Several gait labs and a rehab clinic have asked us for the same thing: an ankle exoskeleton with no motor and no battery that takes some of the work off the calf in walking. We'd make about ten pairs a year, each for one named person, from a cast of the lower legs. The first wearer is tall and wears size 13 trainers. His ankle bones are 78 mm across, and the ankle axis is 84 mm above the underside of his heel.

Allow for a peak pull of 200 N alongside the Achilles tendon. It should give at least 20 N·m at the ankle, with a stiffness between 100 and 200 N·m/rad. Whatever holds that load must stand 500 N when someone stumbles. The help belongs to the part of the stride when the foot is on the ground. In swing the toes must lift freely. He needs 10° toes up and 20° toes down, and the clinician wants to shift the timing by 3° either way. It has to last a million strides, mostly indoors, with sweat and a little dust. Keep the pair under 1.3 kg. It goes inside his own shoes and may lift the heel by 5 mm at most. With him standing, nothing should be more than 190 mm behind the ankle axis (stairs) or 410 mm above it (knee).

I'd like parts and shop time under €2,500 a pair, which is tight for something fitted to one person. We have the usual workshop for this trade: machining, sheet metal, plaster and laminating, plastics and metal printing, soft goods, and outside firms for castings, mouldings, springs, heat treatment and coating.

---

**What one stride asks for**

The load case is 200 N in each stride, a million times, and 500 N now and then. At 200 N, 20 N·m needs an arm of at least 100 mm. That is too short in practice, because the back of the calf is already about 88 mm behind the ankle axis and the mechanism must hang behind it. I put the pull 152 mm behind the axis at the heel. The true arm is then about 150 mm at foot flat and 133 mm at 15° toes up, so 200 N gives nearly 27 N·m at worst.

**Why a spring alone won't do**

A spring tied between calf and heel needs no other mechanism. But if it is to be taut at foot flat, about 4.5° toes down, lifting the toes to only 1.5° up in swing stretches it by about 16 mm. At 7.9 N/mm that is 125 N for the shin muscles to fight. An electric clutch would release it but needs a battery. A friction clutch holds at any angle but can slip as sweat and dust get in.

I choose a ratchet that the stride itself works. Clutch, cord and spring lie in series behind the calf. A light take-up spring winds in slack cord, a pawl locks the drum while the shin rolls forward, and pins on the drum throw the pawl in and out. The price is resolution: one of 20 teeth is 5.3 mm of cord, about 2° of the ankle.

**The clutch at 500 N**

The cord runs at a radius of 16.75 mm, so 500 N is 8.4 N·m. Three spring pins at 7.2 mm carry this from pulley to ratchet, 388 N each, without play. The pawl meets the tooth from 11.2 mm outward, so it takes up to 748 N. It lies nearer the outer plate, which gives its outer bearing about 490 N and its inner one 257 N. Their static ratings are 510 and 295 N: an F687 outside and an MF126 inside. On the drum, cord and pawl partly cancel, and its bearings see less.

Ratchet and pawl are O1 tool steel, milled soft, hardened and ground in the bore. Plates, pulley, disc and hollow shafts are 7075 aluminium for mass. Twenty of each a year suits milling and turning.

A ball plunger holds the pawl in or out. At release the take-up spring has roughly 3 N at the cord, or 50 N·mm, to throw a pawl that I estimate needs 20 N·mm. Each timing pin has five tapped holes, 18° apart.

In an open clutch, dust could make the pawl stick in the teeth and trip him. A sintered nylon cover, 1 mm thick, closes it behind and round the sides. Two M2.5 screws hold it to the outer plate, and the cord leaves through a notch.

**A spring that breaks at its hooks first**

The spring is 3.1 mm wire, 20.5 mm across, with 21.5 coils, at 7.9 N/mm. Hooks as large as the body would see about 3.6 MPa per newton, or 1,780 MPa at 500 N. Wound to a 6.2 mm radius they see 2.74, so 548 MPa in walking and 1,370 MPa at 500 N.

**Frames: thin in the shoe, cheap for one person**

The 5 mm limit under the heel rules out a printed nylon footplate. Nylon as stiff in bending as 1 mm of aluminium must be about 3.5 mm thick, and the felt adds 2. Carbon laminate would be lightest, but four frames a pair each need a positive, a layup, a cure and trimming. The cost aim decides for 1 mm 7075-T6 sheet, laser-cut flat, rolled to the cast, drilled, edge-polished and painted.

Sheet shapes the parts. Bends keep an inside radius of 10 mm or more. A flat strut 37 mm wide and 300 mm long would buckle at about π²EI/L² = 24 N, against 100 N a side, so a 5 mm rib is rolled up each strut. Sheet takes no double curve, so the rounded heel is a 0.9 mm sintered nylon cup, lined with 2 mm felt.

**Two places that twist**

The cord hangs 20 mm behind the inside of the calf band: 200 N × 20 mm = 4 N·m of twist on an open strip. A sintered nylon cover, glued on, closes the band into a tube and runs down behind the ribs. The clutch hangs from one M6 screw almost exactly in line with the cord, clamped through an aluminium spacer so that no plastic creeps under it.

The heel lever is hollow sintered nylon, since its shape follows heel and shoe. If it were held only as far back as the straight ears, at 72 mm, the pull would overhang by 80 mm. Two sheet tangs therefore run on inside it to 114 mm, which leaves 38 mm, or 7.6 N·m.

At 500 N that is 19 N·m. Two webs carry it from the nose to the tangs. At 1.6 mm thick and 35 mm deep they would see 29 MPa if they bore it alone, and sintered nylon breaks at about 48. At 3 mm they see 16, a third of that. The lever's outer walls are 2 mm and the nose's 2.5. The eye screw's seat and the glue aren't in this sum, so each lever is proof-tested at 500 N before he wears it.

**The ankle hinges**

A hinge on one side only would have to resist 200 N × 48 mm = 9.6 N·m of sideways twist, so there are two. Each carries about 120 N. A 6 mm hardened stainless pin runs in an acetal bush at about 4 MPa, with no need for ball bearings. The milled leaves stand 88 mm apart, 5 mm clear of each ankle bone, and the pin's head is flush on that side.

**Getting in, and the soft parts**

The 0.8 mm nylon shin shell screws to the inner strut and springs open. A bought ladder strap and ratchet buckle close it on the outer side. Foam 3 mm thick lines frame and shell.

**The cord**

The only line is 1.5 mm aramid cord rated at 2 kN. It keeps 1.8 dead turns on the drum, so that the knot in the pulley sees only part of the pull. Below, it is tied to the spring. An eye screw in the lever trims it by 8 mm, about 3° of the ankle.

**Assembly and service**

Hinges and clutch are built on the bench. Lever and cup are glued to the foot frame and the pad into the cup, the struts with their hinges are lowered in, and the screws go in from outside. Spring and eye screw follow, then band cover, clutch, shell, strap and liners. The cord is tied on the wearer, and the clutch's cover goes on last. With the cover off, timing pins can be reached beside the outer plate. Changing the cord means opening the clutch, drawing the drum's outer bearing off its shaft and taking the ratchet off its pins.

**Check against the brief**

- 20 N·m at the ankle: met, about 27 at the shortest arm in use.
- 100 to 200 N·m/rad: to be tested. The spring alone gives about 178 at foot flat. I estimate that the frames give another 6.5 mm at 200 N, which makes it about 140 there and little over 100 at 10° toes up, where the arm shrinks.
- 500 N held: to be tested. The clutch's bearings are within their static ratings, the pawl's outer one by only 4%, and the nylon lever is closer to its limit than the metal frames.
- Free swing: missed. The toes lift freely only up to about 1° toes up, where the pawl drops in, and beyond that against the spring. The engage pin can move this point by about 4°. Before the design is released, the heel's weight on the ground must throw the pawl in instead of that pin, with only 0.95 mm left under the heel for a feeler. Whether so thin a feeler moves the pawl far enough is to be tested, and so is the pawl's release.
- Travel: met, 15° up and 26° down against the 10° and 20° he needs.
- Timing: met for the pawl's release, about ±4° with its pin. The engage pin shifts the drop-in as far, but it goes once the heel does that work. The feeler then needs a shift of 3° either way, which is still to be found.
- A million strides: to be tested.
- Sweat and dust: open. The clutch's cover is open toward the calf and at the cord, so a little of both still gets in, and a pawl that sticks in the teeth could trip him. Ratchet, pawl and bearings are also of bare steel that rusts. The openings must be closed as far as the cord allows, and those parts coated or made of stainless steel, before he walks in it. Stainless bearings carry less, so the pawl's outer one would then have to be larger.
- Mass under 1.3 kg: to be weighed. I expect about 1.19 kg a pair, too near the limit for an estimate to settle it, and over the 1,006 g that I aimed for, since the frames are metal. The feelers must stay within the 0.11 kg that this leaves.
- Heel lift: met, 4.05 mm, and it must stay within 5 mm once the feeler is in.
- Inside his own shoes: not shown. The foot frame is about 72 mm wide outside at the heel, so his trainers must be measured inside first.
- Behind the axis, standing: met, 165 mm at the lever's nose, of 190 allowed.
- Above the axis: met, about 365 mm at the strap's tail, under the 410 at the knee.
- Ankle bones: met, 5 mm clear each side.
- €2,500: not costed. Parts and shop time have yet to be added up from quotes. Rolled sheet, printed nylon and catalogue bearings, pins, strap and buckle serve it.

Trade-offs I accept: aluminium is heavier than carbon. The clutch's cover has to come off to reach the timing pins. The hinges don't let the foot tilt sideways. Nothing limits the spring's stretch, and forcing the ankle through its whole travel against a locked clutch may reach about 420 N. The thick walls and webs of the nylon lever cost about 18 g a pair. What I don't accept is that the model doesn't have the feeler with its shift yet, and still throws the pawl in with the engage pin: that has to change.

design.py (build123d, millimetres) builds the pieces and their assembly, and ends with product, the parts list, where each made piece names the folder of its shop programs. Its other words: bodies: what moves as one, the first standing still; joins: how the copies of a body hold; joints: a tree, each at 0 in the pose drawn; flexible: thin and springy; stops: copies that meet at the end of a range; couples: gears, screws, belts and cables; followers: pushed along until they touch; springs: their two ends; cables: drawn only; order: each copy with the way it comes from, and how far; show: about six seconds of the product at work; stands: false if it is held, hung or bolted down; mounted: what a wall, door or bench holds; pushed: stays until it is moved on; part_of: the larger machine; yearly: how many are made in a year; spec: the ratings, loads, sizes and flows of such a product. Part 1 of 2:

FILE: design.py
"""Unpowered ankle exoskeleton, a left and a right unit: clutch, cord and spring in series behind each calf.

A unit's origin is the middle of its ankle axis; +x is rearward, +z up. Frames are drawn for the left leg, whose outer side is -y.
The clutch, the same on both legs, is drawn as seen from behind: origin on the drum's axis, +x right, +y up, +z away from the calf.
"""
import functools
import math

from build123d import *


OUTER, INNER = -1, 1  # sides of the left leg
LEAD_IN = 0.3  # chamfer at the mouth of every seat

# ---- Stance: where each ankle stands over the shoes' soles, its heading, the foot's pitch (toes up), the shank's lean (backward), teeth wound in
STANCE = {"left": dict(at=(0, 0, 104.2), heading=36, pitch=-10, lean=-11.5, wound=0),
          "right": dict(at=(-512, 430, 94.4), heading=27, pitch=7.5, lean=12, wound=3)}
TOES_UP, TOES_DOWN = 15, 26  # the ankle's travel from a right angle; the pawl engages at 1 degree toes up and lets go at 14 toes down

# ---- Leg cast, between a lower and an upper section
CALF = ((0, 120, 41.1, {OUTER: 0, INNER: 0}), (360, 86, 59, {OUTER: 5, INNER: -6}))  # z, back (the band's slope carried on down), half width, middle of each strut
SHIN = ((165, -39, 47, 51), (350, -58, 66, 57))  # z, front, back, half width
SIDE_HALF, BACK_HALF = 20, 7  # the calf is flat under the struts and under the clutch


# ---- Shank frame
FRAME_T, ROLL_R, RIB_HALF, RIB_ANGLE, RIB_FLANK = 1, 10, 18.5, 38, 1.3  # a rib is rolled up the middle of each strut
RIB_RUN = (2 * ROLL_R + FRAME_T) * math.sin(math.radians(RIB_ANGLE)) + RIB_FLANK * math.cos(math.radians(RIB_ANGLE))
RIB_H = (2 * ROLL_R + FRAME_T) * (1 - math.cos(math.radians(RIB_ANGLE))) + RIB_FLANK * math.sin(math.radians(RIB_ANGLE))
BAND_LOW, BAND_TOP, BAND_END, BAND_SIDE = 314, 357, 110, 40
BAND_MIDDLE = (BAND_LOW + BAND_TOP) / 2
STRUT_LEAN = math.degrees(math.atan2(CALF[1][2] - CALF[0][2], CALF[1][0] - CALF[0][0]))
STRUT_FOOT, STRUT_HALF, CORNER_R, BAND_CORNER_R = 13, 18.5, 7, 14
STRUT_FRONT = {OUTER: [(-STRUT_HALF, STRUT_FOOT), (-16.5, 170), (-14, 290), (-9, 330), (2, 352), (16, BAND_TOP)],
               INNER: [(-STRUT_HALF, STRUT_FOOT), (-21.5, 170), (-24, 290), (-22, 330), (-12, 351), (7, BAND_TOP)]}
STRUT_REAR = {OUTER: [(STRUT_HALF, STRUT_FOOT), (21, 150), (24, BAND_LOW)], INNER: [(STRUT_HALF, STRUT_FOOT), (16, 150), (13.5, BAND_LOW)]}

# ---- Band cover
COVER_DEEP, COVER_WALL, COVER_LAND, GLUE_GAP = 11, 0.9, 2.4, 0.15
COVER_END, COVER_BLEND, COVER_CORE = 81, 28, 69  # bearings: where it ends on the rib, over how much it sinks to the rib's height, how far it is hollow
GUSSET_LOW, GUSSET_INSET = 265, 0.5  # it runs on round each corner and down behind the rib
MOUNT_Z, SPACER = 340, (12, 8.2, 12)  # the clutch's screw clamps it to the band through a metal sleeve: across, bore, long
PAD_FACE, PAD_ROOT, PAD_DROP, PAD_H = (25, 27), (29, 31), 4.5, 5
CHEEK_H, LUG_PLAY, PAD_WEB = 2, 0.2, 5  # the clutch's lug lies between two cheeks of the pad, whose foot stands on a web

# ---- Shin shell
SHELL_WALL, SHELL_GAP = 0.8, 0.5
DOUBLER, DOUBLER_HALF = 0.8, 17  # more wall round the strap's pivot, over so many degrees
SHELL_LOW, SHELL_FRONT, SHELL_TOP = 168, -70, 339
SHELL_EDGE = {OUTER: [(15, SHELL_LOW), (11, 255), (4, 305), (-4, 339), (-16, 350)], INNER: [(9, SHELL_LOW), (4.5, 255), (3, 305), (2.5, 328), (-8, 343)]}
JOGGLE = {OUTER: 135, INNER: 150}  # the bearing at which the shell has come down from the strut to the shin
CREASES, CREASE_R = [[(-133, 302), (-131, 318), (-124, 332), (-112, 344)], [(112, 172), (112, 230), (112, 285), (110, 316), (103, 334)]], 0.8  # bearing, z: a bead where it steps up onto each strut
SHELL_SCREWS = (315, 188)  # heights on the inner strut's rib
SEAT_D, SHELL_SEAT = 11, 2

# ---- Liners
FOAM, FOAM_SHOWS, FOAM_BEHIND, BONE_R = 3, 4.5, 7, 15  # the foam keeps clear of the ankle bones
SHIN_PAD_EDGE = {OUTER: (-25, -30), INNER: (-29, -38)}  # x of its rear edge, below and above

# ---- Foot frame: a trough that hugs the heel inside the shoe, flares to the hinges above its collar, and runs on round the lever as two tangs
SOLE_T, FLOOR_Z, SOLE_PITCH = 1, -85, 3  # the floor rises toward the toes; on its pad the heel stands 84 under the ankle axis
HEEL_X, HEEL_HALF, BILGE_R, SOLE_TAPER, WALL_LEAN = 36, 31.5, 25, 3.5, 9  # 72 wide outside at the heel, for a large trainer
FLARE, FLARE_Z, FLARE_R, FLARE_FRONT = 31, -38, 15, -75  # its slope from upright, the height and radius of its upper crease, and where it has run out
SOLE_REAR_EDGE = [(52, -92), (46, -78), (46, -64), (53, -51), (63, -40), (73, -33), (85, -37), (100, -43), (125, -45)]
SOLE_FRONT_EDGE = [(-36, -20), (-48, -31), (-64, -41), (-82, -49), (-104, -55), (-135, -62), (-170, -69)]
EAR_EDGE = [(-36, -20), (-26, -9), (-14, -4), (10, 0), (36, -3), (64, -7), (90, -15), (125, -26)]
TANG_X, TANG_ROLLS = 72, ((26, 38, 20), (29, 28, 3))  # where the tangs turn in; radius and angle of each roll, and the flat after it
TOE_X, TOE_SLANT, TOE_RAKE = -151, 8, 35  # degrees: the plate reaches further under the big toe, and its rims run out toward it
WINDOW = [(-64, 0, 15), (2, 0, 11)]  # the floor is open under the arch
CUP_WALL, HEEL_CUP_EDGE = 0.9, [(18, 0), (24, 11), (38, 21), (75, 27)]  # sheet takes no double curve, so the heel's cup is nylon
FELT, HEEL_PAD_EDGE = 2, [(-4, 0), (75, 35)]  # a felt pad lines it, skived toward the arch

# ---- Heel lever, from the front of one arm to the middle: x, y, top, bottom, thickness, how far the bottom is tucked in, wall at the bottom
LEVER = [(2, 49, -17, -33, 3.2, 0, 3), (8, 49, -6, -38, 4, 0, 3), (18, 49, 1, -43, 6.5, 1.5, 4), (36, 50, -1, -49, 14, 4, 6),
         (62, 53, -5, -52, 18, 4, 6), (89, 48, -12, -54, 18, 0, 5), (112, 30, -16, -55, 17, 0, 3), (122, 16, -17, -56, 18, 0, 2.5), (125, 0, -17, -56, 18, 0, 2.5)]
NOSE = [(124, 22, -20, -54), (135, 19, -24, -57), (145, 17, -31, -58), (155, 13, -38, -58), (162, 8, -43, -56), (165, 2, -47, -52)]  # x, half width, top, bottom
LEVER_WALL, LEVER_BACK, LEVER_TOP, CORE_FROM, ESCAPE_D = 2, 1, 2, 24, 9  # the lever is hollow behind the hinges
EAR_WINDOW_AT, EAR_WINDOW = (53, -22), (32, 18)  # powder leaves each arm where the sheet covers it
NOSE_WALL, NOSE_WEB, NOSE_WEB_Y = 2.5, 3, 14  # two webs carry the hollow nose through the bow to the tangs
EYE_X, EYE_Z, EYE_TILT = 152, -32, 12  # the eye bolt points along the cord at its peak load
EYE_D, EYE_BORE, EYE_SHANK = 13, 6.5, 20
EYE_TRAVEL, EYE_GRIP, JAM_NUT_T, EYE_NUT_T, SOCKET_D = 8, 4, 2.5, 4.7, 12.5  # screwing it down trims the cord by up to 3 degrees of the ankle

# ---- Ankle hinge, from the leg outward: upper leaf, bush flange, lower leaf's boss, thrust washer, cap
LEAF_T, ARM_R, LEAF_IN = 4, 5, 44  # 5 mm clear of ankle bones that are 78 wide
UPPER_R, NECK_R, UPPER_HOLES = 8.5, 6, (18.5, 28)
SEAT_BELOW = UPPER_HOLES[0] - STRUT_FOOT + 0.5
BOSS_R, BOSS_BREAK, RECESS_R, RECESS_EDGE = 12.5, 2, 9.3, -3  # the lower leaf is cranked out over the upper one
GROOVE_W, GROOVE_DEPTH = 3, 2.8  # it lightens the boss round the bush's flange
LOWER_HOLES, LOWER_SPREAD, LOWER_LEAN = (21, 30.5), 45, 25  # its arms stand either side of a line that leans rearward
PIN_D, BUSH_D, BUSH_FLANGE_D, BUSH_FLANGE_T, THRUST_T = 6, 8, 12, 1.4, 1
PIN_HEAD_D, PIN_TIGHT, PIN_PLAY, BUSH_TIGHT, END_PLAY = 8, 0.025, 0.05, 0.06, 0.15  # the head is sunk flush, clear of the ankle bone
BUSH_BORE, THRUST_BORE = PIN_D + 0.1, PIN_D + 0.3  # the bush closes by 0.07 as it is pressed in
CAP_D, CAP_TOP_D, CAP_T, CAP_RIM, CAP_BORE = 13, 8.5, 1.8, 0.6, 4.2
CRANK = LEAF_T + END_PLAY + BUSH_FLANGE_T
LOWER_IN, WALL_Y = LEAF_IN + CRANK, LEAF_IN + LEAF_T
PIN_LENGTH = 2 * LEAF_T + BUSH_FLANGE_T + THRUST_T + 2 * END_PLAY
LONG_SCREW, SHEET_SCREW, HINGE_CLEAR, SPOT_D = 8, 5, 4.2, 8.4
EAR_BOSS = LONG_SCREW - LEAF_T - SOLE_T  # the screws end flush with the lower leaves

# ---- Clutch housing
PLATE_T, PLATE_GAP = 2.5, 18.5
PAWL_AT, HOLDER_AT, MOUNT_HOLE = (-26, -11), (-26, -25), (-17, 38.5)
POSTS, POST_R, POST_THREAD = [(-14, 27), (-24.5, 27), (-24.5, 18.5)], 3.7, 6.5
BLOCK_WALL, BLOCK_POCKET = 1.2, 11.5  # the block is hollow under its threads, from the calf's side
BLOCK_FOOT_R = 2  # the lug bends at the block's foot with every stride; the screw's head lies clear of the radius
STOP_AT, DOWEL_D = (-24, 4.7), 2.02
ANCHOR_R, ANCHOR_ANGLE, ANCHOR_SPREAD = 13, 150, 30  # two pins hold the take-up spring's outer end
HOLD_R, HOLD_ANGLE, HOLD_D = 18.2, 205, 1.5  # a wire through plate and flange holds the wound drum while the pawl goes in
POST_CLEAR, POST_CORE, POST_DRILLED, MOUNT_CLEAR = 2.7, 2.05, 8, 6.4
DOWEL_HOLE, DOWEL_SLIP, ANCHOR_Z = 2, 2.05, -0.4  # oversize dowels press into stock reamed holes
# Outlines are belts round circles (x, y, radius), anticlockwise; a negative radius is a hollow
POST_BELT = [(*POSTS[0], POST_R), (-19.25, 33.2, -3.5), (*POSTS[1], POST_R), (-31.5, 22.75, -3.8), (*POSTS[2], POST_R)]
PLATE_BELT = [(-31, 12.5, -4), (-26.5, 4.5, 4.5), (-37, 1.5, -5.5), (*PAWL_AT, 9.3), (-39.5, -21.5, -6.5), (*HOLDER_AT, 6.5), (-9.5, -16.5, -7), (0, 0, 10), (-6, 17, -6)]
LUG_BELT = [(-6.5, 31.5, -4.5), (*MOUNT_HOLE, 7), (-27.5, 34, -3.5)]
# Open flanged bearings: bore, outside, width, flange, its thickness. At 500 N the pawl puts 260 N on the inner one and 490 N on the outer one
MF126, F687 = (6, 12, 3, 13.2, 0.6), (7, 14, 3.5, 16, 1)  # static ratings 295 N and 510 N
JOURNALS = [bore + 0.008 for bore, *_ in (MF126, F687)]  # light press
SHOULDER_D, SEAT_SHAFT_D, SHAFT_TIGHT, SHAFT_SLIP, SHAFT_BORE, SHAFT_PLAY = 7.5, 8, 0.03, 0.03, 4.4, 0.1

# ---- Clutch cover: it keeps dust off the pawl and comes off for the timing pins
HOOD_WALL, HOOD_LOW, HOOD_TOP = 1, 5, 26.4  # inside, it clears the block's foot and the plate screws' heads
HOOD_BELT = [(0, 0, 21), (*POSTS[0], 4.1), (*POSTS[1], 4.1), (*PAWL_AT, 9.8), (*HOLDER_AT, 7)]
HOOD_SCREWS, HOOD_SCREW, HOOD_BOSS_D = [(-14, 8), (-14, -4)], 6, 6  # they end within the outer plate
HOOD_NOTCH = (9, 7)  # for the cord: wide, high

# ---- Rotor
PULLEY_Z, PULLEY_W, PULLEY_D, CUP_D, CUP_DEPTH = 3.8, 7, 32, 30, 4.4  # the cup holds the take-up spring
DISC_D, DISC_T, FLANGE_T, RIM_BREAK = 40, 2, 1.3, 0.4
CORD_D, CORD_SLOT, KNOT_HOLE_D = 1.5, 2, 5  # the knot's pocket lies 2 inside the rim, with a shoulder on each side of the slot
SLOT_R, SLOT_BEND, SLOT_ANGLE = 8, 95, 255  # the cord leaves it round a wide bend: radius, sweep, and where it meets the rim
WRAP = 540 + 360 - SLOT_ANGLE  # 1.8 dead turns leave a fifth of the pull to the knot
WEB_HOLE_D, WEB_HOLE_R, WEB_HOLES = 3, 13, range(-2, 14)  # they lighten the web and clear the release pin's screw
HUB_D, HUB_SLOT, HUB_SLOT_DEPTH = 9.5, (4, 1), 2.8  # the slot goes through into the bore
ROTOR_SCREW_R, ROTOR_SCREW_SUNK, ROTOR_CLEAR = 7.2, 0.2, 2.2  # four M2
ROTOR_PINS, ROTOR_PIN_Z = (45, 225, 315), PULLEY_Z + CUP_DEPTH  # three spring pins grip pulley, disc and ratchet, and carry the torque without play
SPRING_PIN = (8, 0.4, 0.4, 0.2)  # ISO 8752 2 x 8, as fitted: long, wall, chamfer, slot
ROTOR_SINK_D = 4.48 + 2 * ROTOR_SCREW_SUNK
TEETH, RATCHET_D, RATCHET_ROOT_D, RATCHET_T, TOOTH_LAND = 20, 24, 20.6, 4, 1.2
ROOT_R = 0.55  # room for the cutter in each gullet
LOCK_ANGLE = 145  # where the pawl meets the teeth
ENGAGE_R, ENGAGE_ANGLE, RELEASE_R, RELEASE_ANGLE = 18, 158.5, 13.5, -63  # each passes 0.3 clear of the pawl it has thrown
TIMING_PIN, TIMING_SCREW = (3, 2.1, 4), 6  # a hard sleeve on an M2 screw: across, bore, long
PIN_STEP, PIN_HOLES = 360 / TEETH, range(-2, 3)  # tapped holes for each timing pin, one tooth or 2 degrees of the ankle apart
DISC_Z = PULLEY_Z + PULLEY_W
RATCHET_Z = DISC_Z + DISC_T
CORD_R, SLOT_Z = (PULLEY_D + CORD_D) / 2, DISC_Z - CORD_SLOT / 2
CORD_Z = SLOT_Z - CORD_D * WRAP / 360
DRUM_TRAVEL = 275  # 80 mm of cord
STRIP_T, STRIP_W, STRIP_TURNS = 0.35, 4, 6  # take-up spring: 4.65 turns when free, so 4.2 N at the cord when paid out and 1.6 N wound in
STRIP_BEND, STRIP_TAB = 1.2, 3  # inner radius of its hook's bends, and length of the tab in the shaft
STRIP_TAIL = 35  # degrees beyond its pin: the tip reaches the inner plate's edge, where it is held in for pinning

# ---- Pawl and detent
PAWL_T, PAWL_Z, PAWL_HUB_R, PAWL_LIFT = 3.2, 13.2, 5.5, 11.5
CLAW = [(-3.2, 9.8, -16), (11.2, 0.63, 0.6), (12.1, 0.43, 0.4), (2.3, 17, 18)]  # belly, nose, brow, back: outward from the drum's axis, along the teeth, radius
RIDGE, RIDGE_R, RIDGE_LEAD = 9, 0.5, 8  # the tail's ridge passes the ball after RIDGE_LEAD degrees; the teeth lift the pawl 3.4
HOLDER, HOLDER_R, TENON, TENON_R, TENON_PLAY = (8, 7), 3, (5, 3), 1.2, 0.1
PLUNGER_D, PLUNGER_L, BALL_D, BALL_SHOWS = 4, 9, 2.5, 0.75  # of 0.8 when free

# ---- Main spring: music wire, 7.9 N/mm. Its hooks are wound smaller than its body, since they break first:
# they bear 2.7 MPa a newton and the coils 1.9, so the ankle's whole travel against the locked clutch, about 420 N, leaves no set
SPRING_WIRE, SPRING_D, SPRING_COILS, SPRING_PITCH = 3.1, 20.5, 21.5, 3.6
SPRING_FREE, SPRING_FITTED = 109.8, 110  # hook to hook; the take-up spring keeps it taut
HOOK_R, HOOK_COIL, HOOK_WRAP = 2 * SPRING_WIRE, 135, 190  # radius; degrees of the smaller end coil and of the hook
SPRING_R = (SPRING_D - SPRING_WIRE) / 2
HOOK_RISE = (EYE_BORE - SPRING_WIRE - (SPRING_FITTED - SPRING_FREE)) / 2

# ---- Ladder strap and ratchet buckle
STRAP_W, STRAP_T, STRAP_TOOTH, STRAP_PITCH, STRAP_EYE_D, STRAP_TAIL = 13, 2.6, 1, 3, 16, 26
STRAP_PIVOT, STRAP_SEAT, STRAP_RISE = (-143, 276), 3.4, 35
STRAP_OVER = (-95, 306)  # where it crosses the strut
BUCKLE_AT, BUCKLE_SEAT = (-61, 334), 11.5
BUCKLE_L, BUCKLE_W, BUCKLE_H, BUCKLE_WALL, BUCKLE_BED, BUCKLE_PINS = 40, 19, 14, 1.5, 4.5, (-12, 13)
NUT_FLANGE_T = 1
SLEEVE_NUT = {5: (6.5, 4, 13, 9), 6: (7.5, 8, 16, 11)}  # barrel, its length, flange, across the flange's flats
NUT_PLAY, SHORT_SCREW, SHELL_BARREL = 0.4, 6, 2.5  # the strap's screws end flush with their nuts' flanges; the shell's nuts lie in the rib
STRAP_GRIP, BUCKLE_GRIP = (SHORT_SCREW - NUT_FLANGE_T - clamped for clamped in (STRAP_T, BUCKLE_WALL))
BARREL_HOLE = SLEEVE_NUT[5][0] + NUT_PLAY
BUTTON_HEAD = {4: (7.6, 2.2, 2.5), 5: (9.5, 2.75, 3)}  # ISO 7380: across, high, key
CAP_HEAD = {2: (3.8, 1.5), 2.5: (4.5, 2)}  # ISO 4762: across, key


# ======== Helpers

def ease(t):
    """0 to 1 without a kink."""
    t = min(max(t, 0), 1)
    return t * t * (3 - 2 * t)


def polar(r, angle):
    return (r * math.cos(math.radians(angle)), r * math.sin(math.radians(angle)))


def belt(circles):
    """The face inside a belt that runs anticlockwise round circles (x, y, radius); a negative radius presses it in."""
    runs = []
    for (x0, y0, r0), (x1, y1, r1) in zip(circles, circles[1:] + circles[:1]):
        heading = math.atan2(y1 - y0, x1 - x0) - math.asin((r1 - r0) / math.hypot(x1 - x0, y1 - y0))
        right = Vector(math.sin(heading), -math.cos(heading))
        runs.append((Vector(x0, y0) + right * r0, Vector(x1, y1) + right * r1))
    edges = []
    for (start, end), (following, _) in zip(runs, runs[1:] + runs[:1]):
        edges += [Edge.make_line(start, end), Edge.make_tangent_arc(end, end - start, following)]
    return Face(Wire(edges))


def closed_spline(points):
    return Face(Wire([Edge.make_spline(points, periodic=True, parameters=list(range(len(points) + 1)))]))


def turned(profile):
    """A solid of revolution about z from its half section, as (diameter, z)."""
    with BuildPart() as part:
        with BuildSketch(Plane.XZ):
            Polygon(*[(d / 2, z) for d, z in profile], align=None)
        revolve(axis=Axis.Z)
    return part.part


def post(plane, d, z0, z1):
    """A round boss or hole along a plane's normal."""
    return Solid.make_cylinder(d / 2, z1 - z0, plane.offset(z0))


def mouths(part, d):
    """The edges at both ends of the bores of that diameter."""
    return [edge for edge in part.edges().filter_by(GeomType.CIRCLE) if edge.is_closed and abs(2 * edge.radius - d) < 1e-6]


def mirrored(piece):
    with BuildPart() as right:
        add(piece)
        mirror(about=Plane.XZ, mode=Mode.REPLACE)
    return right.part


def side_plane(side, y):
    """A plane across the ankle axis, y from the middle, that looks away from the leg."""
    return Plane((0, side * y, 0), x_dir=(1, 0, 0), z_dir=(0, side, 0))


# ======== The leg cast and the skins laid over it

def on_oval(a, b, bearing, out=0.0):
    """The point of an ellipse that faces along bearing, moved out."""
    c, s = polar(1, bearing)
    reach = math.hypot(a * c, b * s)
    return (a * a / reach + out) * c, (b * b / reach + out) * s


def ruled(ends, axis, at):
    """The point of the line through two ends that lies so far along an axis."""
    return ends[0] + (ends[1] - ends[0]) * ((at - ends[0].dot(axis.direction)) / (ends[1] - ends[0]).dot(axis.direction))


def side_of(bearing):
    return INNER if math.sin(math.radians(bearing)) > 0 else OUTER


def turn_of(bearing):
    return abs((bearing + 180) % 360 - 180)


def shin_skin(bearing, z, out=0.0):
    """The point of the shin at height z that faces along bearing (0 rearward, 90 inward), moved out from the leg."""
    return ruled([Vector((front + back) / 2, 0, height) + Vector(on_oval((back - front) / 2, half, bearing, out)) for height, front, back, half in SHIN], Axis.Z, z)


def calf_skin(bearing, z, out=0.0):
    """The calf: a quarter of an ellipse between the flat at its back and that at each side; on the flats a degree of bearing is a millimetre."""
    side, turn = side_of(bearing), turn_of(bearing)
    facing = 90 * min(max(turn - BACK_HALF, 0) / (90 - SIDE_HALF - BACK_HALF), 1)
    ends = []
    for height, back, half, middles in CALF:
        x, y = on_oval(back - middles[side] - SIDE_HALF, half - BACK_HALF, facing, out)
        ends.append(Vector(middles[side] + x + min(90 - turn, SIDE_HALF), side * (y + min(turn, BACK_HALF)), height))
    return ruled(ends, Axis.Z, z)


def rib_seat(side, z, out=0.0):
    """The plane inside the top of a strut's rib, moved out."""
    return seat(calf_skin, 90 * side, z, out=RIB_H + out)


def shell_point(bearing, z):
    """The shin shell's inside: over the struts at its sides, down on the shin in front."""
    side, turn = side_of(bearing), turn_of(bearing)
    start, end = 90 + RIB_HALF, JOGGLE[side]
    over = lambda turn: calf_skin(side * turn, z, FRAME_T + SHELL_GAP + RIB_H * (1 - 0.8 * min(((turn - 90) / RIB_HALF) ** 2, 1)))
    if not start < turn < end:
        return over(turn) if turn <= start else shin_skin(bearing, z)
    first, last = over(start), shin_skin(side * end, z)
    reach = (last - first).length * 0.3
    leave, arrive = (first - over(start - 1)).normalized() * reach, Vector(polar(reach, side * (end + 90)))
    t = (turn - start) / (end - start)
    return first * (1 - t) ** 3 + (first + leave) * 3 * t * (1 - t) ** 2 + (last - arrive) * 3 * t * t * (1 - t) + last * t ** 3


def shell_skin(bearing, z, out=0.0):
    around = (shell_point(bearing + 1, z) - shell_point(bearing - 1, z)).normalized()
    return shell_point(bearing, z) + around.cross(Vector(0, 0, out))


def doubled_skin(bearing, z, out=0.0):
    return shell_skin(bearing, z, out + DOUBLER * math.exp(-((bearing - STRAP_PIVOT[0] % 360) / DOUBLER_HALF) ** 2))


def girth(skin, z, out, seam):
    """The closed section of a skin at height z."""
    return closed_spline([skin(seam + bearing, z, out) for bearing in range(0, 360, 5)])


def arc_of(skin, bearings, at):
    """Part of a skin's section."""
    return Edge.make_spline([skin(bearing, at) for bearing in bearings], parameters=list(range(len(bearings))))


def rolled(section, ends, room):
    """What the room takes out of the ruled faces between a section's edges at two ends."""
    return [face for a, b in zip(*map(section, ends)) for face in (Face.make_surface_from_curves(a, b) & room).faces()]


def seat(skin, bearing, z, out=0.0, rise=0):
    """A plane that lies on a skin and looks outward; its x runs round the leg, turned up by rise."""
    around = skin(bearing + 1, z) - skin(bearing - 1, z)
    normal = around.cross(skin(bearing, z + 1) - skin(bearing, z - 1)).normalized()
    return Plane(skin(bearing, z) + normal * out, x_dir=around.rotate(Axis((0, 0, 0), normal), rise), z_dir=normal)


def both_sides(outline):
    """The room within a side outline that differs between the leg's outer and inner side."""
    with BuildPart() as room:
        for side in (OUTER, INNER):
            extrude(outline(side), amount=90, dir=(0, side, 0))
    return room.part


SHELL_SEATS = [rib_seat(INNER, z, FRAME_T) for z in SHELL_SCREWS]  # where shell and inner strut meet
STRAP_SEAT_PLANE = seat(shin_skin, *STRAP_PIVOT, out=STRAP_SEAT, rise=STRAP_RISE)
BUCKLE_PLANE = seat(calf_skin, *BUCKLE_AT, out=BUCKLE_SEAT, rise=STRAP_RISE)
MOUNT_GRIP = FRAME_T + SPACER[2]
MOUNT_PLANE = seat(calf_skin, 0, MOUNT_Z, out=MOUNT_GRIP)  # the band's slope lines the drum up with the cord
CLUTCH = MOUNT_PLANE.location * Pos(-MOUNT_HOLE[0], -MOUNT_HOLE[1], 0)
EYE = Plane((EYE_X, 0, EYE_Z), x_dir=Vector(1, 0, 0).rotate(Axis.Y, -EYE_TILT), z_dir=Vector(0, 0, 1).rotate(Axis.Y, -EYE_TILT))
EYE_SEAT = EYE.offset(-EYE_D / 2 - EYE_TRAVEL - JAM_NUT_T)


def nut_flange(size, grow=0.0):
    _, _, flange, flats = SLEEVE_NUT[size]
    with BuildSketch() as outline:
        Circle((flange + grow) / 2)
        Rectangle(flats + grow, 2 * flange, mode=Mode.INTERSECT)
    return outline.face()


def nut_hole(plane, size, grip):
    """Room for a screw from the plane inward, and for its sleeve nut, whose flange bears grip below, in a pocket that keeps it from turning."""
    barrel, length, *_ = SLEEVE_NUT[size]
    pocket = Solid.extrude(plane.offset(-grip) * nut_flange(size, NUT_PLAY), plane.z_dir * -8)
    return [post(plane, barrel + NUT_PLAY, -grip - 1, -grip + length + 2), post(plane, size + 0.5, -grip, 6), pocket]


# ======== Frames

def strut_outline(side, grow=0.0, behind=0.0):
    """One side of the shank frame: a strut and half of the calf band."""
    front = [(x - grow, z + (grow if z > SHELL_TOP else -grow if z == STRUT_FOOT else 0)) for x, z in STRUT_FRONT[side]]
    rear = [(x + behind, z - (grow if z in (STRUT_FOOT, BAND_LOW) else 0)) for x, z in STRUT_REAR[side]]
    with BuildSketch(Plane.XZ) as outline:
        with BuildLine():
            Spline(front, tangents=((0, 1), (1, 0)))
            Polyline(front[-1], (BAND_END, BAND_TOP + grow), (BAND_END, BAND_LOW - grow), rear[-1])
            ThreePointArc(*rear)
            Line(rear[0], front[0])
        make_face()
        fillet([v for v in outline.vertices() if v.X < BAND_SIDE and abs(v.Y - rear[-1][1]) < 1e-3], BAND_CORNER_R - grow)
        fillet(outline.vertices().group_by(Axis.Y)[0], CORNER_R)
    return outline.sketch


def lower_leaf_holes():
    return [polar(r, -90 + way * LOWER_SPREAD) for way in (1, -1) for r in LOWER_HOLES]


def ankle_spot(side, y, x, z):
    return Plane((x, side * y, z), x_dir=(1, 0, 0), z_dir=(0, side, 0))


STRUT_SCREWS = [Plane((0, plane.origin.Y, plane.origin.Z), x_dir=plane.x_dir, z_dir=plane.z_dir) for plane in (rib_seat(side, z, FRAME_T) for side in (OUTER, INNER) for z in UPPER_HOLES)]
EAR_HOLES = [tuple(Vector(at).rotate(Axis.Z, LOWER_LEAN))[:2] for at in lower_leaf_holes()]
EAR_SEATS, SOLE_SEATS = ([ankle_spot(side, WALL_Y + SOLE_T, *at) for side in (OUTER, INNER) for at in arm] for arm in (EAR_HOLES[:2], EAR_HOLES[2:]))  # toward the lever, toward the sole


def full_oval(fullness):
    """Round a section with full sides, from its top: (across, up), each from -1 to 1."""
    return [(math.copysign(abs(round(c, 9)) ** (1 / fullness), c), s) for c, s in (polar(1, angle) for angle in range(90, 450, 20))]


def frame_holes():
    """Each as a plane on the sheet's outside and a diameter."""
    return [*[(plane, HINGE_CLEAR) for plane in STRUT_SCREWS], *[(plane, BARREL_HOLE) for plane in SHELL_SEATS], (MOUNT_PLANE.offset(-SPACER[2]), SLEEVE_NUT[6][0] + NUT_PLAY)]


def rib_line(out=0.0):
    """Inside a strut, or so far out from there, from the calf's flat behind it to the front: (across, out from the calf)."""
    foot, crown = ROLL_R + FRAME_T - out, ROLL_R + out
    with BuildLine() as rib:
        at, heading = Line((-SIDE_HALF, out), (-RIB_HALF, out)) @ 1, Vector(1, 0)
        for radius, turn, flat in ((foot, 1, RIB_FLANK), (crown, -1, 2 * (RIB_HALF - RIB_RUN)), (crown, -1, RIB_FLANK), (foot, 1, SIDE_HALF)):
            roll = JernArc(at, heading, radius, turn * RIB_ANGLE)
            heading = roll % 1
            at = Line(roll @ 1, roll @ 1 + heading * flat) @ 1
    return rib.edges()


def rib_plane(side, z):
    """Across a strut: x forward, y out from the calf."""
    flat = seat(calf_skin, 90 * side, z)
    return Plane(flat.origin, x_dir=(-1, 0, 0), z_dir=Vector(-1, 0, 0).cross(flat.z_dir))


def band_section(z, out=0.0):
    """The flat at the back, and the quarter on each side of it."""
    quarters = [arc_of(functools.partial(calf_skin, out=out), [side * bearing for bearing in range(BACK_HALF, 91 - SIDE_HALF, 3)], z) for side in (OUTER, INNER)]
    return [Edge.make_line(*[quarter @ 0 for quarter in quarters]), *quarters]


def frame_section(z):
    return band_section(z) + [rib_plane(side, z) * edge for side in (OUTER, INNER) for edge in rib_line()]


@functools.cache
def shank_frame_face():
    return Shell(rolled(frame_section, (0, 375), both_sides(strut_outline)))


@functools.cache
def make_left_shank_frame():
    with BuildPart() as frame:
        add(Solid.thicken(shank_frame_face(), FRAME_T))
        add([post(plane, d, -2 * FRAME_T, 1) for plane, d in frame_holes()], mode=Mode.SUBTRACT)
    return frame.part


def make_right_shank_frame():
    return mirrored(make_left_shank_frame())


def cover_section(bearing, hollow=False):
    """Across the band's cover: an arch on the band, which sinks to the ribs' height and fills out toward the struts."""
    base, half, high = FRAME_T + GLUE_GAP, (BAND_TOP - BAND_LOW) / 2 - GUSSET_INSET, ease((COVER_END - abs(bearing)) / COVER_BLEND)
    deep, fullness, sunk = RIB_H + (COVER_DEEP - RIB_H) * high, 6 - 3.8 * high, 0.6
    if hollow:
        half, deep, fullness, sunk = half - COVER_LAND, deep - COVER_WALL, fullness + 0.5, 2
    arch = [calf_skin(bearing, BAND_MIDDLE + half * s, base - sunk + (deep + sunk) * round(c, 9) ** (1 / fullness)) for c, s in (polar(1, angle) for angle in (-90, -85, -75, -60, -40, -20, 0, 20, 40, 60, 75, 85, 90))]
    return Face(Wire([Edge.make_spline(arch, parameters=list(range(len(arch)))), Edge.make_line(arch[-1], arch[0])]))


def gusset(side):
    """It fills the hollow behind a rib, from the band down the strut, and runs out below."""
    def section(z, high):
        return Face(Wire.make_polygon([calf_skin(side * bearing, z, out) for bearing, out in ((COVER_END - 0.2, 0), (COVER_END - 0.2, FRAME_T + RIB_H), (90 - SIDE_HALF, FRAME_T + high), (50, FRAME_T + 1.5), (50, -1))]))

    with BuildPart() as fill:
        loft([section(GUSSET_LOW, 1.2), section(BAND_LOW - 25, RIB_H), section(BAND_MIDDLE - 8, RIB_H)], ruled=True)
        extrude(strut_outline(side, -GUSSET_INSET, -GUSSET_INSET), amount=90, dir=(0, side, 0), mode=Mode.INTERSECT)
    return fill.part


def frame_outside():
    """All that lies under the glue on the band and the ribs."""
    out = FRAME_T + GLUE_GAP

    def section(z):
        band = band_section(z, out)
        corners = [band[1] @ 1, *[calf_skin(side * (90 + SIDE_HALF), z, out) for side in (OUTER, INNER)], band[2] @ 1]
        return Face(Wire([*band, *[Edge.make_line(a, b) for a, b in zip(corners, corners[1:])]]))

    with BuildPart() as frame:
        loft([section(z) for z in (GUSSET_LOW - 10, BAND_TOP + 10)], ruled=True)
        for side in (OUTER, INNER):
            with BuildSketch(rib_plane(side, BAND_LOW)):
                with BuildLine():
                    rib = Wire(rib_line(out - 0.05))
                    add(rib)
                    Polyline(rib @ 0, rib @ 0 - Vector(0, RIB_H), rib @ 1 - Vector(0, RIB_H), rib @ 1)
                make_face()
            extrude(amount=BAND_TOP - GUSSET_LOW, dir=calf_skin(90 * side, 1) - calf_skin(90 * side, 0), both=True)
    return frame.part


@functools.cache
def band_cover():
    """Glued on the calf band, it makes a tube of it, stiffens its corners, and carries the buckle and the clutch's pad."""
    with BuildPart() as core:
        loft([cover_section(bearing, hollow=True) for bearing in range(-COVER_CORE, COVER_CORE + 1, 3)])
        add([post(MOUNT_PLANE, SPACER[0] + 3, -2 * MOUNT_GRIP, 0), post(BUCKLE_PLANE, BUCKLE_W - 2, -2 * BUCKLE_SEAT, 0)], mode=Mode.SUBTRACT)
        with Locations(MOUNT_PLANE):
            Box(PAD_WEB, BAND_TOP - BAND_LOW, 2 * MOUNT_GRIP, align=(Align.CENTER, Align.MAX, Align.MAX), mode=Mode.SUBTRACT)
    with BuildPart() as cover:
        loft([cover_section(bearing) for bearing in range(-COVER_END, COVER_END + 1, 3)])
        add([gusset(side) for side in (OUTER, INNER)])
        with BuildSketch(MOUNT_PLANE.offset(CHEEK_H)) as face:
            with Locations((0, -PAD_DROP)):
                RectangleRounded(*PAD_FACE, 6)
        with BuildSketch(MOUNT_PLANE.offset(-PAD_H)) as root:
            with Locations((0, -PAD_DROP)):
                RectangleRounded(*PAD_ROOT, 9)
        loft([root.sketch.face(), face.sketch.face()])
        add(post(BUCKLE_PLANE, BUCKLE_W - 2, FRAME_T + 1 - BUCKLE_SEAT, 0))
        add(core.part, mode=Mode.SUBTRACT)
        add(frame_outside(), mode=Mode.SUBTRACT)
        add([post(MOUNT_PLANE, SPACER[0] + 2 * GLUE_GAP, -2 * MOUNT_GRIP, 1), *nut_hole(BUCKLE_PLANE, 5, BUCKLE_GRIP)], mode=Mode.SUBTRACT)
    return cover.part


def with_lug_pocket(blank):
    """The same clutch hangs on both legs, so its pocket is not mirrored."""
    with BuildPart() as cover:
        add(blank)
        extrude(CLUTCH * inner_plate_outline(LUG_PLAY), 2 * CHEEK_H, dir=MOUNT_PLANE.z_dir, mode=Mode.SUBTRACT)
    return cover.part


def make_left_band_cover():
    return with_lug_pocket(band_cover())


def make_right_band_cover():
    return with_lug_pocket(mirrored(band_cover()))


def shell_outline(side):
    edge = SHELL_EDGE[side]
    with BuildSketch(Plane.XZ) as outline:
        with BuildLine():
            rear = Spline(edge[:-1])
            TangentArc(edge[-2], edge[-1], tangent=rear % 1)
            Polyline(edge[-1], (SHELL_FRONT + 20, SHELL_TOP + 2), (SHELL_FRONT, SHELL_TOP - 2), (SHELL_FRONT, SHELL_LOW), edge[0])
        make_face()
        fillet(outline.vertices().sort_by(Axis.X)[-1], CORNER_R)
    return outline.sketch


@functools.cache
def make_left_shin_shell():
    with BuildPart() as shell:
        loft([girth(skin, z, SHELL_WALL, 0) for skin, z in ((shell_skin, 160), (doubled_skin, 260), (shell_skin, 360))])
        loft([girth(shell_skin, z, 0, 0) for z in (158, 260, 362)], mode=Mode.SUBTRACT)
        add(both_sides(shell_outline), mode=Mode.INTERSECT)
        for crease in CREASES:
            course = Edge.make_spline(crease)
            path = Edge.make_spline([shell_skin(at.X, at.Y, SHELL_WALL + CREASE_R / 4) for at in course.positions([k / 12 for k in range(13)])])
            with BuildSketch(Plane(path @ 0, z_dir=path % 0)):
                Circle(CREASE_R)
            sweep(path=path)
        for plane in SHELL_SEATS:
            add(post(plane, SEAT_D, 0, SHELL_SEAT))
            add(post(plane, BARREL_HOLE, -2, 4), mode=Mode.SUBTRACT)
        add(post(STRAP_SEAT_PLANE, STRAP_EYE_D, -STRAP_SEAT - 0.8, 0))
        add(nut_hole(STRAP_SEAT_PLANE, 5, STRAP_GRIP), mode=Mode.SUBTRACT)
    return shell.part


def make_right_shin_shell():
    return mirrored(make_left_shin_shell())


def frame_liner_outline(side):
    with BuildSketch(Plane.XZ) as outline:
        add(Plane.XZ.to_local_coords(strut_outline(side, FOAM_SHOWS, FOAM_BEHIND)))
        (low, _), (high, z), (_, top) = STRUT_FRONT[side][1:4]  # under the shell it ends with the strut
        Polygon((SHELL_FRONT, SHELL_LOW - 1), (low, SHELL_LOW - 1), (high, z), (high - FOAM_SHOWS, top), (SHELL_FRONT, top), align=None, mode=Mode.SUBTRACT)
        Circle(BONE_R, mode=Mode.SUBTRACT)
    return outline.sketch


def shell_liner_outline(side):
    low, high = SHIN_PAD_EDGE[side]
    bottom, top = SHELL_LOW - FOAM_SHOWS, SHELL_TOP + FOAM_SHOWS
    with BuildSketch(Plane.XZ) as outline:
        Polygon((low, bottom), (high, top + 7), (SHELL_FRONT + 20, top + 2), (SHELL_FRONT, top - 2), (SHELL_FRONT, bottom), align=None)
    return outline.sketch


@functools.cache
def frame_liner_face():
    flats = lambda z: [Edge.make_line(*[calf_skin(side * (90 + turn), z) for turn in (-SIDE_HALF, 2 * SIDE_HALF)]) for side in (OUTER, INNER)]
    return Shell(rolled(lambda z: band_section(z) + flats(z), (0, 375), both_sides(frame_liner_outline)))


@functools.cache
def shell_liner_face():
    return rolled(lambda z: [arc_of(shin_skin, range(90, 271, 5), z)], (0, 375), both_sides(shell_liner_outline))[0]


@functools.cache
def make_left_frame_liner():
    with BuildPart() as liner:
        add(Solid.thicken(frame_liner_face(), -FOAM))
    return liner.part


def make_right_frame_liner():
    return mirrored(make_left_frame_liner())


@functools.cache
def make_left_shell_liner():
    with BuildPart() as liner:
        thicken(shell_liner_face(), -FOAM)
    return liner.part


def make_right_shell_liner():
    return mirrored(make_left_shell_liner())


SOLE = Plane.XY.rotated((0, SOLE_PITCH, 0)).move(Pos(0, 0, FLOOR_Z))  # the top of the floor


def trough_planes(side):
    """The foot frame's inside, from the floor up: floor, wall, flare and ear. Each looks away from the foot."""
    across = SOLE.y_dir.rotate(Axis((0, 0, 0), SOLE.z_dir), -side * SOLE_TAPER) * side
    out, down = polar(1, WALL_LEAN)
    return [Plane(SOLE.origin, z_dir=-SOLE.z_dir), Plane(SOLE.from_local_coords((HEEL_X, 0)) + across * HEEL_HALF, z_dir=across * out - SOLE.z_dir * down),
            Plane((0, side * WALL_Y, FLARE_Z), z_dir=Vector(0, side, 0).rotate(Axis.X, -side * FLARE)), side_plane(side, WALL_Y)]


TROUGH_ROLLS = (BILGE_R, -FLARE_R - SOLE_T, FLARE_R)  # radii on the foot's side; a negative one turns away from the foot


def trough_roll(side, k, x):
    """The arc of the roll between two neighbouring planes, at x, and the way along the roll."""
    (a, b), r = trough_planes(side)[k:k + 2], TROUGH_ROLLS[k]
    axis = a.offset(-r).intersect(b.offset(-r))
    centre = ruled([axis.position, axis.position + axis.direction], Axis.X, x)
    return Edge.make_three_point_arc(*[centre + out * r for out in (a.z_dir, (a.z_dir + b.z_dir).normalized(), b.z_dir)]), axis.direction / axis.direction.X


def tang_line(side, out=0.0):
    """In plan, from where the ear ends, round the heel."""
    with BuildLine() as tang:
        at, heading = Vector(TANG_X, side * (WALL_Y + out)), Vector(1, 0)
        for radius, angle, flat in TANG_ROLLS:
            roll = JernArc(at, heading, radius + out, -side * angle)
            heading = roll % 1
            at = Line(roll @ 1, roll @ 1 + heading * flat) @ 1
    return tang.edges()


def ear_outline():
    """The foot frame from the side: a low rim at the ball of the foot, an ear at the hinge, and the tang that the lever is glued to."""
    (front, _), (rear, _) = SOLE_FRONT_EDGE[-1], SOLE_REAR_EDGE[0]
    with BuildSketch(Plane.XZ) as outline:
        with BuildLine():
            Spline(SOLE_REAR_EDGE)
            Line(SOLE_REAR_EDGE[-1], EAR_EDGE[-1])
            Spline(EAR_EDGE)
            Spline(SOLE_FRONT_EDGE)
            Polyline(SOLE_FRONT_EDGE[-1], (front, FLOOR_Z - 15), (rear, FLOOR_Z - 15), SOLE_REAR_EDGE[0])
        make_face()
        Circle(BOSS_R + 0.5, mode=Mode.SUBTRACT)
    return outline.sketch


def trough_side(side):
    """Untrimmed: the three rolls, the wall, flare and ear between them, and the tang."""
    front = SOLE_FRONT_EDGE[-1][0] - 10
    spot = lambda k, x, end: trough_roll(side, k, x)[0] @ end
    flat = lambda *corners: Face(Wire.make_polygon(corners))
    rolls = [Face.extrude(arc, along * (TANG_X - front)) for arc, along in (trough_roll(side, k, front) for k in range(3))]
    wall, flare = (flat(spot(k, start, 1), spot(k, TANG_X, 1), spot(k + 1, TANG_X, 0), spot(k + 1, start, 0)) for k, start in enumerate((front, FLARE_FRONT)))
    low = [ruled([spot(2, front, 1), spot(2, TANG_X, 1)], Axis.X, x) for x in (FLARE_FRONT, TANG_X)]
    ear = flat(*low, *[Vector(at.X, at.Y, 10) for at in low[::-1]])
    return [*rolls, wall, flare, ear, *[Face.extrude(Pos(0, 0, 10) * edge, (0, 0, -70)) for edge in tang_line(side)]]


@functools.cache
def foot_trough():
    front = SOLE_FRONT_EDGE[-1][0] - 10
    with BuildPart() as room:
        extrude(ear_outline(), amount=70, both=True)
        split(bisect_by=Plane(SOLE.location * Pos(TOE_X, 0) * Rot(0, 0, TOE_SLANT) * Rot(0, -TOE_RAKE, 0)), keep=Keep.BOTTOM)
        extrude(belt(WINDOW), amount=2 * FLOOR_Z, dir=(0, 0, 1), mode=Mode.SUBTRACT)
    floor = Face(Wire.make_polygon([trough_roll(side, 0, x)[0] @ 0 for side, x in ((INNER, front), (INNER, TANG_X), (OUTER, TANG_X), (OUTER, front))]))
    faces = [face for whole in (floor, *trough_side(OUTER), *trough_side(INNER)) for face in (whole & room.part).faces()]
    return Shell(faces)


@functools.cache
def make_left_foot_frame():
    with BuildPart() as frame:
        add(Solid.thicken(foot_trough(), -SOLE_T))
        add([post(plane, HINGE_CLEAR, -2 * SOLE_T, 1) for plane in EAR_SEATS + SOLE_SEATS], mode=Mode.SUBTRACT)
    return frame.part


def make_right_foot_frame():
    return mirrored(make_left_foot_frame())


def heel_last(inside):
    """The heel as the trough holds it, rounded off behind, and so much smaller all round."""
    long, half = 2 * HEEL_X, HEEL_HALF - inside * math.tan(math.radians(45 - WALL_LEAN / 2))
    with BuildPart() as last:
        with BuildSketch(SOLE.offset(inside)):
            add(belt([(HEEL_X, 0, half), (HEEL_X - long, 0, half + long * math.sin(math.radians(SOLE_TAPER)))]))
        extrude(amount=2 * BILGE_R, taper=-WALL_LEAN)
        fillet(last.faces().sort_by(Axis.Z)[0].edges(), BILGE_R - inside)
    return last.part


def heel_shell(inside, wall, edge):
    """A skin over the heel, cut off along an edge that rises from the floor to the back."""
    (front, _), (rear, _) = edge[0], edge[-1]
    with BuildPart() as shell:
        add(heel_last(inside))
        add(heel_last(inside + wall), mode=Mode.SUBTRACT)
        with BuildSketch(Plane(SOLE.origin, x_dir=SOLE.x_dir, z_dir=(0, -1, 0))):
            with BuildLine():
                Spline(edge)
                Polyline(edge[-1], (rear, -1), (front, -1), edge[0])
            make_face()
        extrude(amount=WALL_Y, both=True, mode=Mode.INTERSECT)
    return shell.part


@functools.cache
def make_heel_cup():
    """Glued into the trough, it covers the sheet's rear edge and closes the heel."""
    return heel_shell(GLUE_GAP, CUP_WALL, HEEL_CUP_EDGE)


@functools.cache
def make_heel_pad():
    return heel_shell(GLUE_GAP + CUP_WALL, FELT, HEEL_PAD_EDGE)


def oval(centre, across, top, bottom, fullness, tuck=Vector()):
    """An upright section with full sides; across is half of its width, and tuck how far its bottom is drawn aside, as vectors."""
    return closed_spline([Vector(*centre, (top + bottom) / 2 + (top - bottom) / 2 * s) + across * c + tuck * min(s, 0) ** 2 for c, s in full_oval(fullness)])


def lever_sections(wall=0.0):
    rows = LEVER + [(x, -y, *rest) for x, y, *rest in LEVER[-2::-1]]
    along = [Vector(*rows[min(k + 1, len(rows) - 1)][:2]) - Vector(*rows[max(k - 1, 0)][:2]) for k in range(len(rows))]
    return [oval((x, y), out * (thick / 2 - min(wall, 0.4 * thick)), top - LEVER_TOP * bool(wall), bottom + flange * bool(wall), 2, out * -tuck)
            for (x, y, top, bottom, thick, tuck, flange), out in zip(rows, [Vector(0, 0, 1).cross(way).normalized() for way in along])]


def nose_sections(wall=0.0):
    return [oval((x, 0), Vector(0, half - wall, 0), top - wall, bottom + wall, 1.4) for x, half, top, bottom in (NOSE[:3] if wall else NOSE)]


def between_walls(grow=0.0):
    """The room that the foot frame's ears, flares and tangs take from the lever."""
    out = SOLE_T + GLUE_GAP + grow
    with BuildPart() as room:
        with BuildSketch(Plane.XY.offset(10)):
            with BuildLine():
                tangs = [Wire(tang_line(side, out)) for side in (OUTER, INNER)]
                add(tangs)
                Line(tangs[0] @ 1, tangs[1] @ 1)
                Polyline(tangs[0] @ 0, (-TANG_X, -WALL_Y - out), (-TANG_X, WALL_Y + out), tangs[1] @ 0)
            make_face()
        extrude(amount=-80)
        with BuildSketch(Plane((0, 0, FLARE_Z), x_dir=(0, 1, 0), z_dir=(1, 0, 0))) as flares:
            crease = Vector(WALL_Y + out, -out * math.tan(math.radians(FLARE / 2)))
            half = [crease + Vector(polar(50, -90 - FLARE)), crease, crease + Vector(0, 60)]
            Polygon(*[(at.X, at.Y) for at in half], *[(-at.X, at.Y) for at in half[::-1]], align=None)
            fillet(flares.vertices().group_by(Axis.Y)[1], FLARE_R + out)
        extrude(amount=EYE_X, both=True, mode=Mode.INTERSECT)
    return room.part

@functools.cache
def make_heel_lever():
    """Its arms are glued and screwed to the foot frame's ears and tangs."""
    with BuildPart() as core:
        loft(lever_sections(LEVER_WALL))
        loft(nose_sections(NOSE_WALL))
        split(bisect_by=Plane.YZ.offset(CORE_FROM))
        add([between_walls(LEVER_BACK), Solid.make_cone(7, 14 + NOSE_WALL, 30, EYE_SEAT.offset(-4))], mode=Mode.SUBTRACT)
        add([post(plane, SPOT_D + 2 * NOSE_WALL, 0, 20) for plane in EAR_SEATS], mode=Mode.SUBTRACT)
        with Locations(*[(EYE_X, side * NOSE_WEB_Y, EYE_Z) for side in (OUTER, INNER)]):
            Box(EYE_X, NOSE_WEB, EYE_X, mode=Mode.SUBTRACT)
    with BuildPart() as lever:
        loft(lever_sections())
        loft(nose_sections())
        add([between_walls(), core.part], mode=Mode.SUBTRACT)
        x, _, top, bottom, *_ = LEVER[-1]  # powder leaves the nose on the shoe's side
        add(post(Plane((x, 0, (top + bottom) / 2), z_dir=(-1, 0, 0)), ESCAPE_D, 0, 15), mode=Mode.SUBTRACT)
        for side in (OUTER, INNER):
            add(post(side_plane(side, LEAF_IN), 2 * BOSS_R + 1, 0, 20), mode=Mode.SUBTRACT)
            with BuildSketch(ankle_spot(side, WALL_Y, *EAR_WINDOW_AT)):
                SlotOverall(*EAR_WINDOW)
            extrude(amount=SOLE_T + 2 * LEVER_BACK, mode=Mode.SUBTRACT)
        for plane in EAR_SEATS:  # these bosses keep the glue's gap
            add(post(plane, SPOT_D, 0, EAR_BOSS))
            add([post(plane, HINGE_CLEAR + 0.2, -1, EAR_BOSS + 1), post(plane, SPOT_D + 0.2, EAR_BOSS, 10)], mode=Mode.SUBTRACT)
        add(Solid.make_cone(7, 14, 30, EYE_SEAT.offset(JAM_NUT_T)), mode=Mode.SUBTRACT)  # the spring swings in this hollow
        with BuildSketch(EYE_SEAT):  # keeps the upper nut from turning
            RegularPolygon(4.15, 6, major_radius=False)
        extrude(amount=JAM_NUT_T + 1, mode=Mode.SUBTRACT)
        add([post(EYE_SEAT, 5.4, -20, 1), post(EYE_SEAT, SOCKET_D, -20, -EYE_GRIP)], mode=Mode.SUBTRACT)
    return lever.part


# ======== Ankle hinge

def upper_leaf_outline():
    neck = (ARM_R + NECK_R, UPPER_R + 1.5)
    return belt([(0, 0, UPPER_R), (*neck, -NECK_R), (0, UPPER_HOLES[-1], ARM_R), (-neck[0], neck[1], -NECK_R)])


def upper_leaf_seats():
    """Where the strut's rib lies on the leaf, at each screw."""
    lands = [rib_seat(INNER, z).origin for z in UPPER_HOLES]
    return [Plane((0, land.Z, land.Y - LEAF_IN), x_dir=(1, 0, 0), z_dir=Vector(0, 0, 1).rotate(Axis.X, STRUT_LEAN)) for land in lands]


def make_upper_leaf():
    """Its arm is faced to the strut's lean."""
    seats = upper_leaf_seats()
    with BuildPart() as leaf:
        extrude(upper_leaf_outline(), LEAF_T)
        Hole(PIN_D / 2)
        outside, inside = sorted(mouths(leaf, PIN_D), key=lambda edge: -edge.center().Z)
        chamfer(outside, LEAD_IN)
        chamfer(inside, (PIN_HEAD_D - PIN_D) / 2)
        with Locations(seats[0].location * Pos(0, -SEAT_BELOW)):
            Box(4 * UPPER_R, 4 * UPPER_R, LEAF_T, align=(Align.CENTER, Align.MIN, Align.MIN), mode=Mode.SUBTRACT)
        with Locations(*seats):
            Hole(2)  # M4
    return leaf.part


def lower_leaf_outline():
    right, left = lower_leaf_holes()[1::2]
    return belt([(0, 0, BOSS_R), (-19, -3.4, -NECK_R), (*left, ARM_R), (0, -20, -NECK_R), (*right, ARM_R), (19, -3.4, -NECK_R)])


def recess_outline():
    """The room in which the upper leaf swings."""
    with BuildSketch() as recess:
        Circle(RECESS_R)
        with Locations((0, RECESS_EDGE)):
            Rectangle(4 * BOSS_R, 2 * BOSS_R, align=(Align.CENTER, Align.MIN))
    return recess.face()


def make_lower_leaf():
    """From the boss's outer face inward."""
    with BuildPart() as leaf:
        with BuildSketch():
            Circle(BOSS_R)
        extrude(amount=CRANK + LEAF_T)
        chamfer(leaf.edges().group_by(Axis.Z)[0], BOSS_BREAK)
        extrude(Pos(0, 0, CRANK) * lower_leaf_outline(), LEAF_T)
        extrude(Pos(0, 0, LEAF_T) * recess_outline(), CRANK, mode=Mode.SUBTRACT)
        with BuildSketch(Plane.XY.offset(LEAF_T)):
            Circle(RECESS_R)
            Circle(RECESS_R - GROOVE_W, mode=Mode.SUBTRACT)
        extrude(amount=-GROOVE_DEPTH, mode=Mode.SUBTRACT)
        Hole(BUSH_D / 2)
        chamfer(mouths(leaf, BUSH_D), LEAD_IN)
        with Locations(*lower_leaf_holes()):
            Hole(2)  # M4
    return leaf.part


def pivot_pin_profile():
    """From the tip to the head, as (diameter, z)."""
    tight, running = PIN_D + PIN_TIGHT, PIN_D - PIN_PLAY
    return [(running - 2 * LEAD_IN, PIN_LENGTH), (running, PIN_LENGTH - LEAD_IN), (running, LEAF_T), (tight, LEAF_T - LEAD_IN), (tight, (PIN_HEAD_D - tight) / 2), (PIN_HEAD_D, 0)]


def make_pivot_pin():
    """Pressed through the upper leaf from the leg's side; tapped M4 for the cap's screw."""
    return turned([(4, PIN_LENGTH), *pivot_pin_profile(), (4, 0)])


def pivot_bush_profile():
    tight, end = BUSH_D + BUSH_TIGHT, BUSH_FLANGE_T + LEAF_T - END_PLAY
    return [(tight - 2 * LEAD_IN, end), (tight, end - LEAD_IN), (tight, BUSH_FLANGE_T), (BUSH_FLANGE_D, BUSH_FLANGE_T), (BUSH_FLANGE_D, 0)]


def make_pivot_bush():
    profile = pivot_bush_profile()
    return turned([(BUSH_BORE, profile[0][1]), *profile, (BUSH_BORE, 0)])


def make_thrust_washer():
    with BuildPart() as washer:
        with BuildSketch():
            Circle(BUSH_FLANGE_D / 2)
        extrude(amount=THRUST_T)
        Hole(THRUST_BORE / 2)
    return washer.part


def make_pivot_cap():
    return turned([(CAP_BORE, 0), (CAP_D, 0), (CAP_D, CAP_RIM), (CAP_TOP_D, CAP_T), (CAP_BORE, CAP_T)])


# ======== Clutch

ANCHORS = [polar(ANCHOR_R, ANCHOR_ANGLE + turn) for turn in (0, ANCHOR_SPREAD)]  # at the take-up spring's tail and hook
HOLD_AT = polar(HOLD_R, HOLD_ANGLE)
OUTER_PLATE_Z = PLATE_T + PLATE_GAP
SHAFT_Z = (PLATE_T + MF126[4] + SHAFT_PLAY, OUTER_PLATE_Z - F687[4] - SHAFT_PLAY)  # shoulders at the inner rings
SHAFT_ENDS = (SHAFT_Z[0] - MF126[2], SHAFT_Z[1] + F687[2])


def outer_plate_outline():
    return belt(POST_BELT + PLATE_BELT)


def inner_plate_outline(grow=0.0):
    return belt([(x, y, r + grow) for x, y, r in POST_BELT[:1] + LUG_BELT + POST_BELT[2:] + PLATE_BELT])


def post_block_outline(grow=0.0):
    return belt([(x, y, r + grow) for x, y, r in POST_BELT + [(-16.5, 19.5, -3.5)]])


def rounded_box(size, radius, at=(0, 0)):
    with BuildSketch() as box:
        with Locations(at):
            RectangleRounded(*size, radius)
    return box.face()


def mortise_outline():
    return rounded_box([size + TENON_PLAY for size in TENON], TENON_R, HOLDER_AT)


def make_inner_plate():
    """Hangs on the calf band by its lug; the block at its top spaces the outer plate."""
    with BuildPart() as plate:
        extrude(inner_plate_outline(BLOCK_FOOT_R + 1), PLATE_T)
        extrude(post_block_outline(), OUTER_PLATE_Z)
        floor = plate.faces().filter_by(Plane.XY).sort_by(Axis.Z)[1]
        fillet(floor.inner_wires().edges(), BLOCK_FOOT_R)
        extrude(inner_plate_outline(), OUTER_PLATE_Z, mode=Mode.INTERSECT)
        extrude(post_block_outline(-BLOCK_WALL), BLOCK_POCKET, mode=Mode.SUBTRACT)
        with Locations((0, 0), PAWL_AT):
            Hole(MF126[1] / 2)
        chamfer(mouths(plate, MF126[1]), LEAD_IN)
        with Locations(STOP_AT, *ANCHORS):
            Hole(DOWEL_HOLE / 2)
        with Locations(HOLD_AT):
            Hole(HOLD_D / 2)
        with Locations(MOUNT_HOLE):
            Hole(MOUNT_CLEAR / 2)
        extrude(mortise_outline(), PLATE_T, mode=Mode.SUBTRACT)
        with Locations(*[(*at, OUTER_PLATE_Z) for at in POSTS]):
            Hole(1.25, POST_THREAD)  # M2.5
            Hole(POST_CORE / 2, POST_DRILLED)
    return plate.part


def make_outer_plate():
    with BuildPart() as plate:
        extrude(outer_plate_outline(), PLATE_T)
        with Locations((0, 0), PAWL_AT):
            Hole(F687[1] / 2)
        chamfer(mouths(plate, F687[1]), LEAD_IN)
        with Locations(STOP_AT):
            Hole(DOWEL_SLIP / 2)
        with Locations(*POSTS):
            Hole(POST_CLEAR / 2)
        with Locations(*HOOD_SCREWS):
            Hole(1.25)  # M2.5
        extrude(mortise_outline(), PLATE_T, mode=Mode.SUBTRACT)
    return plate.part


def hood_outline(grow=0.0):
    return belt([(x, y, r + grow) for x, y, r in HOOD_BELT])


def make_clutch_cover():
    """Screwed to the outer plate; the cord leaves through a notch in its skirt."""
    with BuildPart() as cover:
        extrude(Pos(0, 0, HOOD_LOW) * hood_outline(HOOD_WALL), HOOD_TOP + HOOD_WALL - HOOD_LOW)
        extrude(Pos(0, 0, HOOD_LOW) * hood_outline(), HOOD_TOP - HOOD_LOW, mode=Mode.SUBTRACT)
        add([post(Plane((*at, 0), z_dir=(0, 0, 1)), HOOD_BOSS_D, OUTER_PLATE_Z + PLATE_T, HOOD_TOP) for at in HOOD_SCREWS])
        with Locations(*HOOD_SCREWS):
            Hole(POST_CLEAR / 2)
        with Locations((-CORD_R, 0, HOOD_LOW)):
            Box(HOOD_NOTCH[0], 40, HOOD_NOTCH[1], align=(Align.CENTER, Align.MAX, Align.MIN), mode=Mode.SUBTRACT)
    return cover.part


def make_detent_holder():
    """Keyed into both plates; carries the ball plunger under the pawl's tail."""
    with BuildPart() as holder:
        with BuildSketch(Plane.XY.offset(PLATE_T)):
            RectangleRounded(*HOLDER, HOLDER_R)
        extrude(amount=PLATE_GAP)
        with BuildSketch():
            RectangleRounded(*TENON, TENON_R)
        extrude(amount=OUTER_PLATE_Z + PLATE_T)
        levels = holder.edges().group_by(Axis.Z)
        chamfer(levels[0] + levels[-1], LEAD_IN)
        with Locations(Plane((0, 0, PAWL_Z + PAWL_T / 2), z_dir=(0, 1, 0))):
            Hole(PLUNGER_D / 2)  # M4
    return holder.part
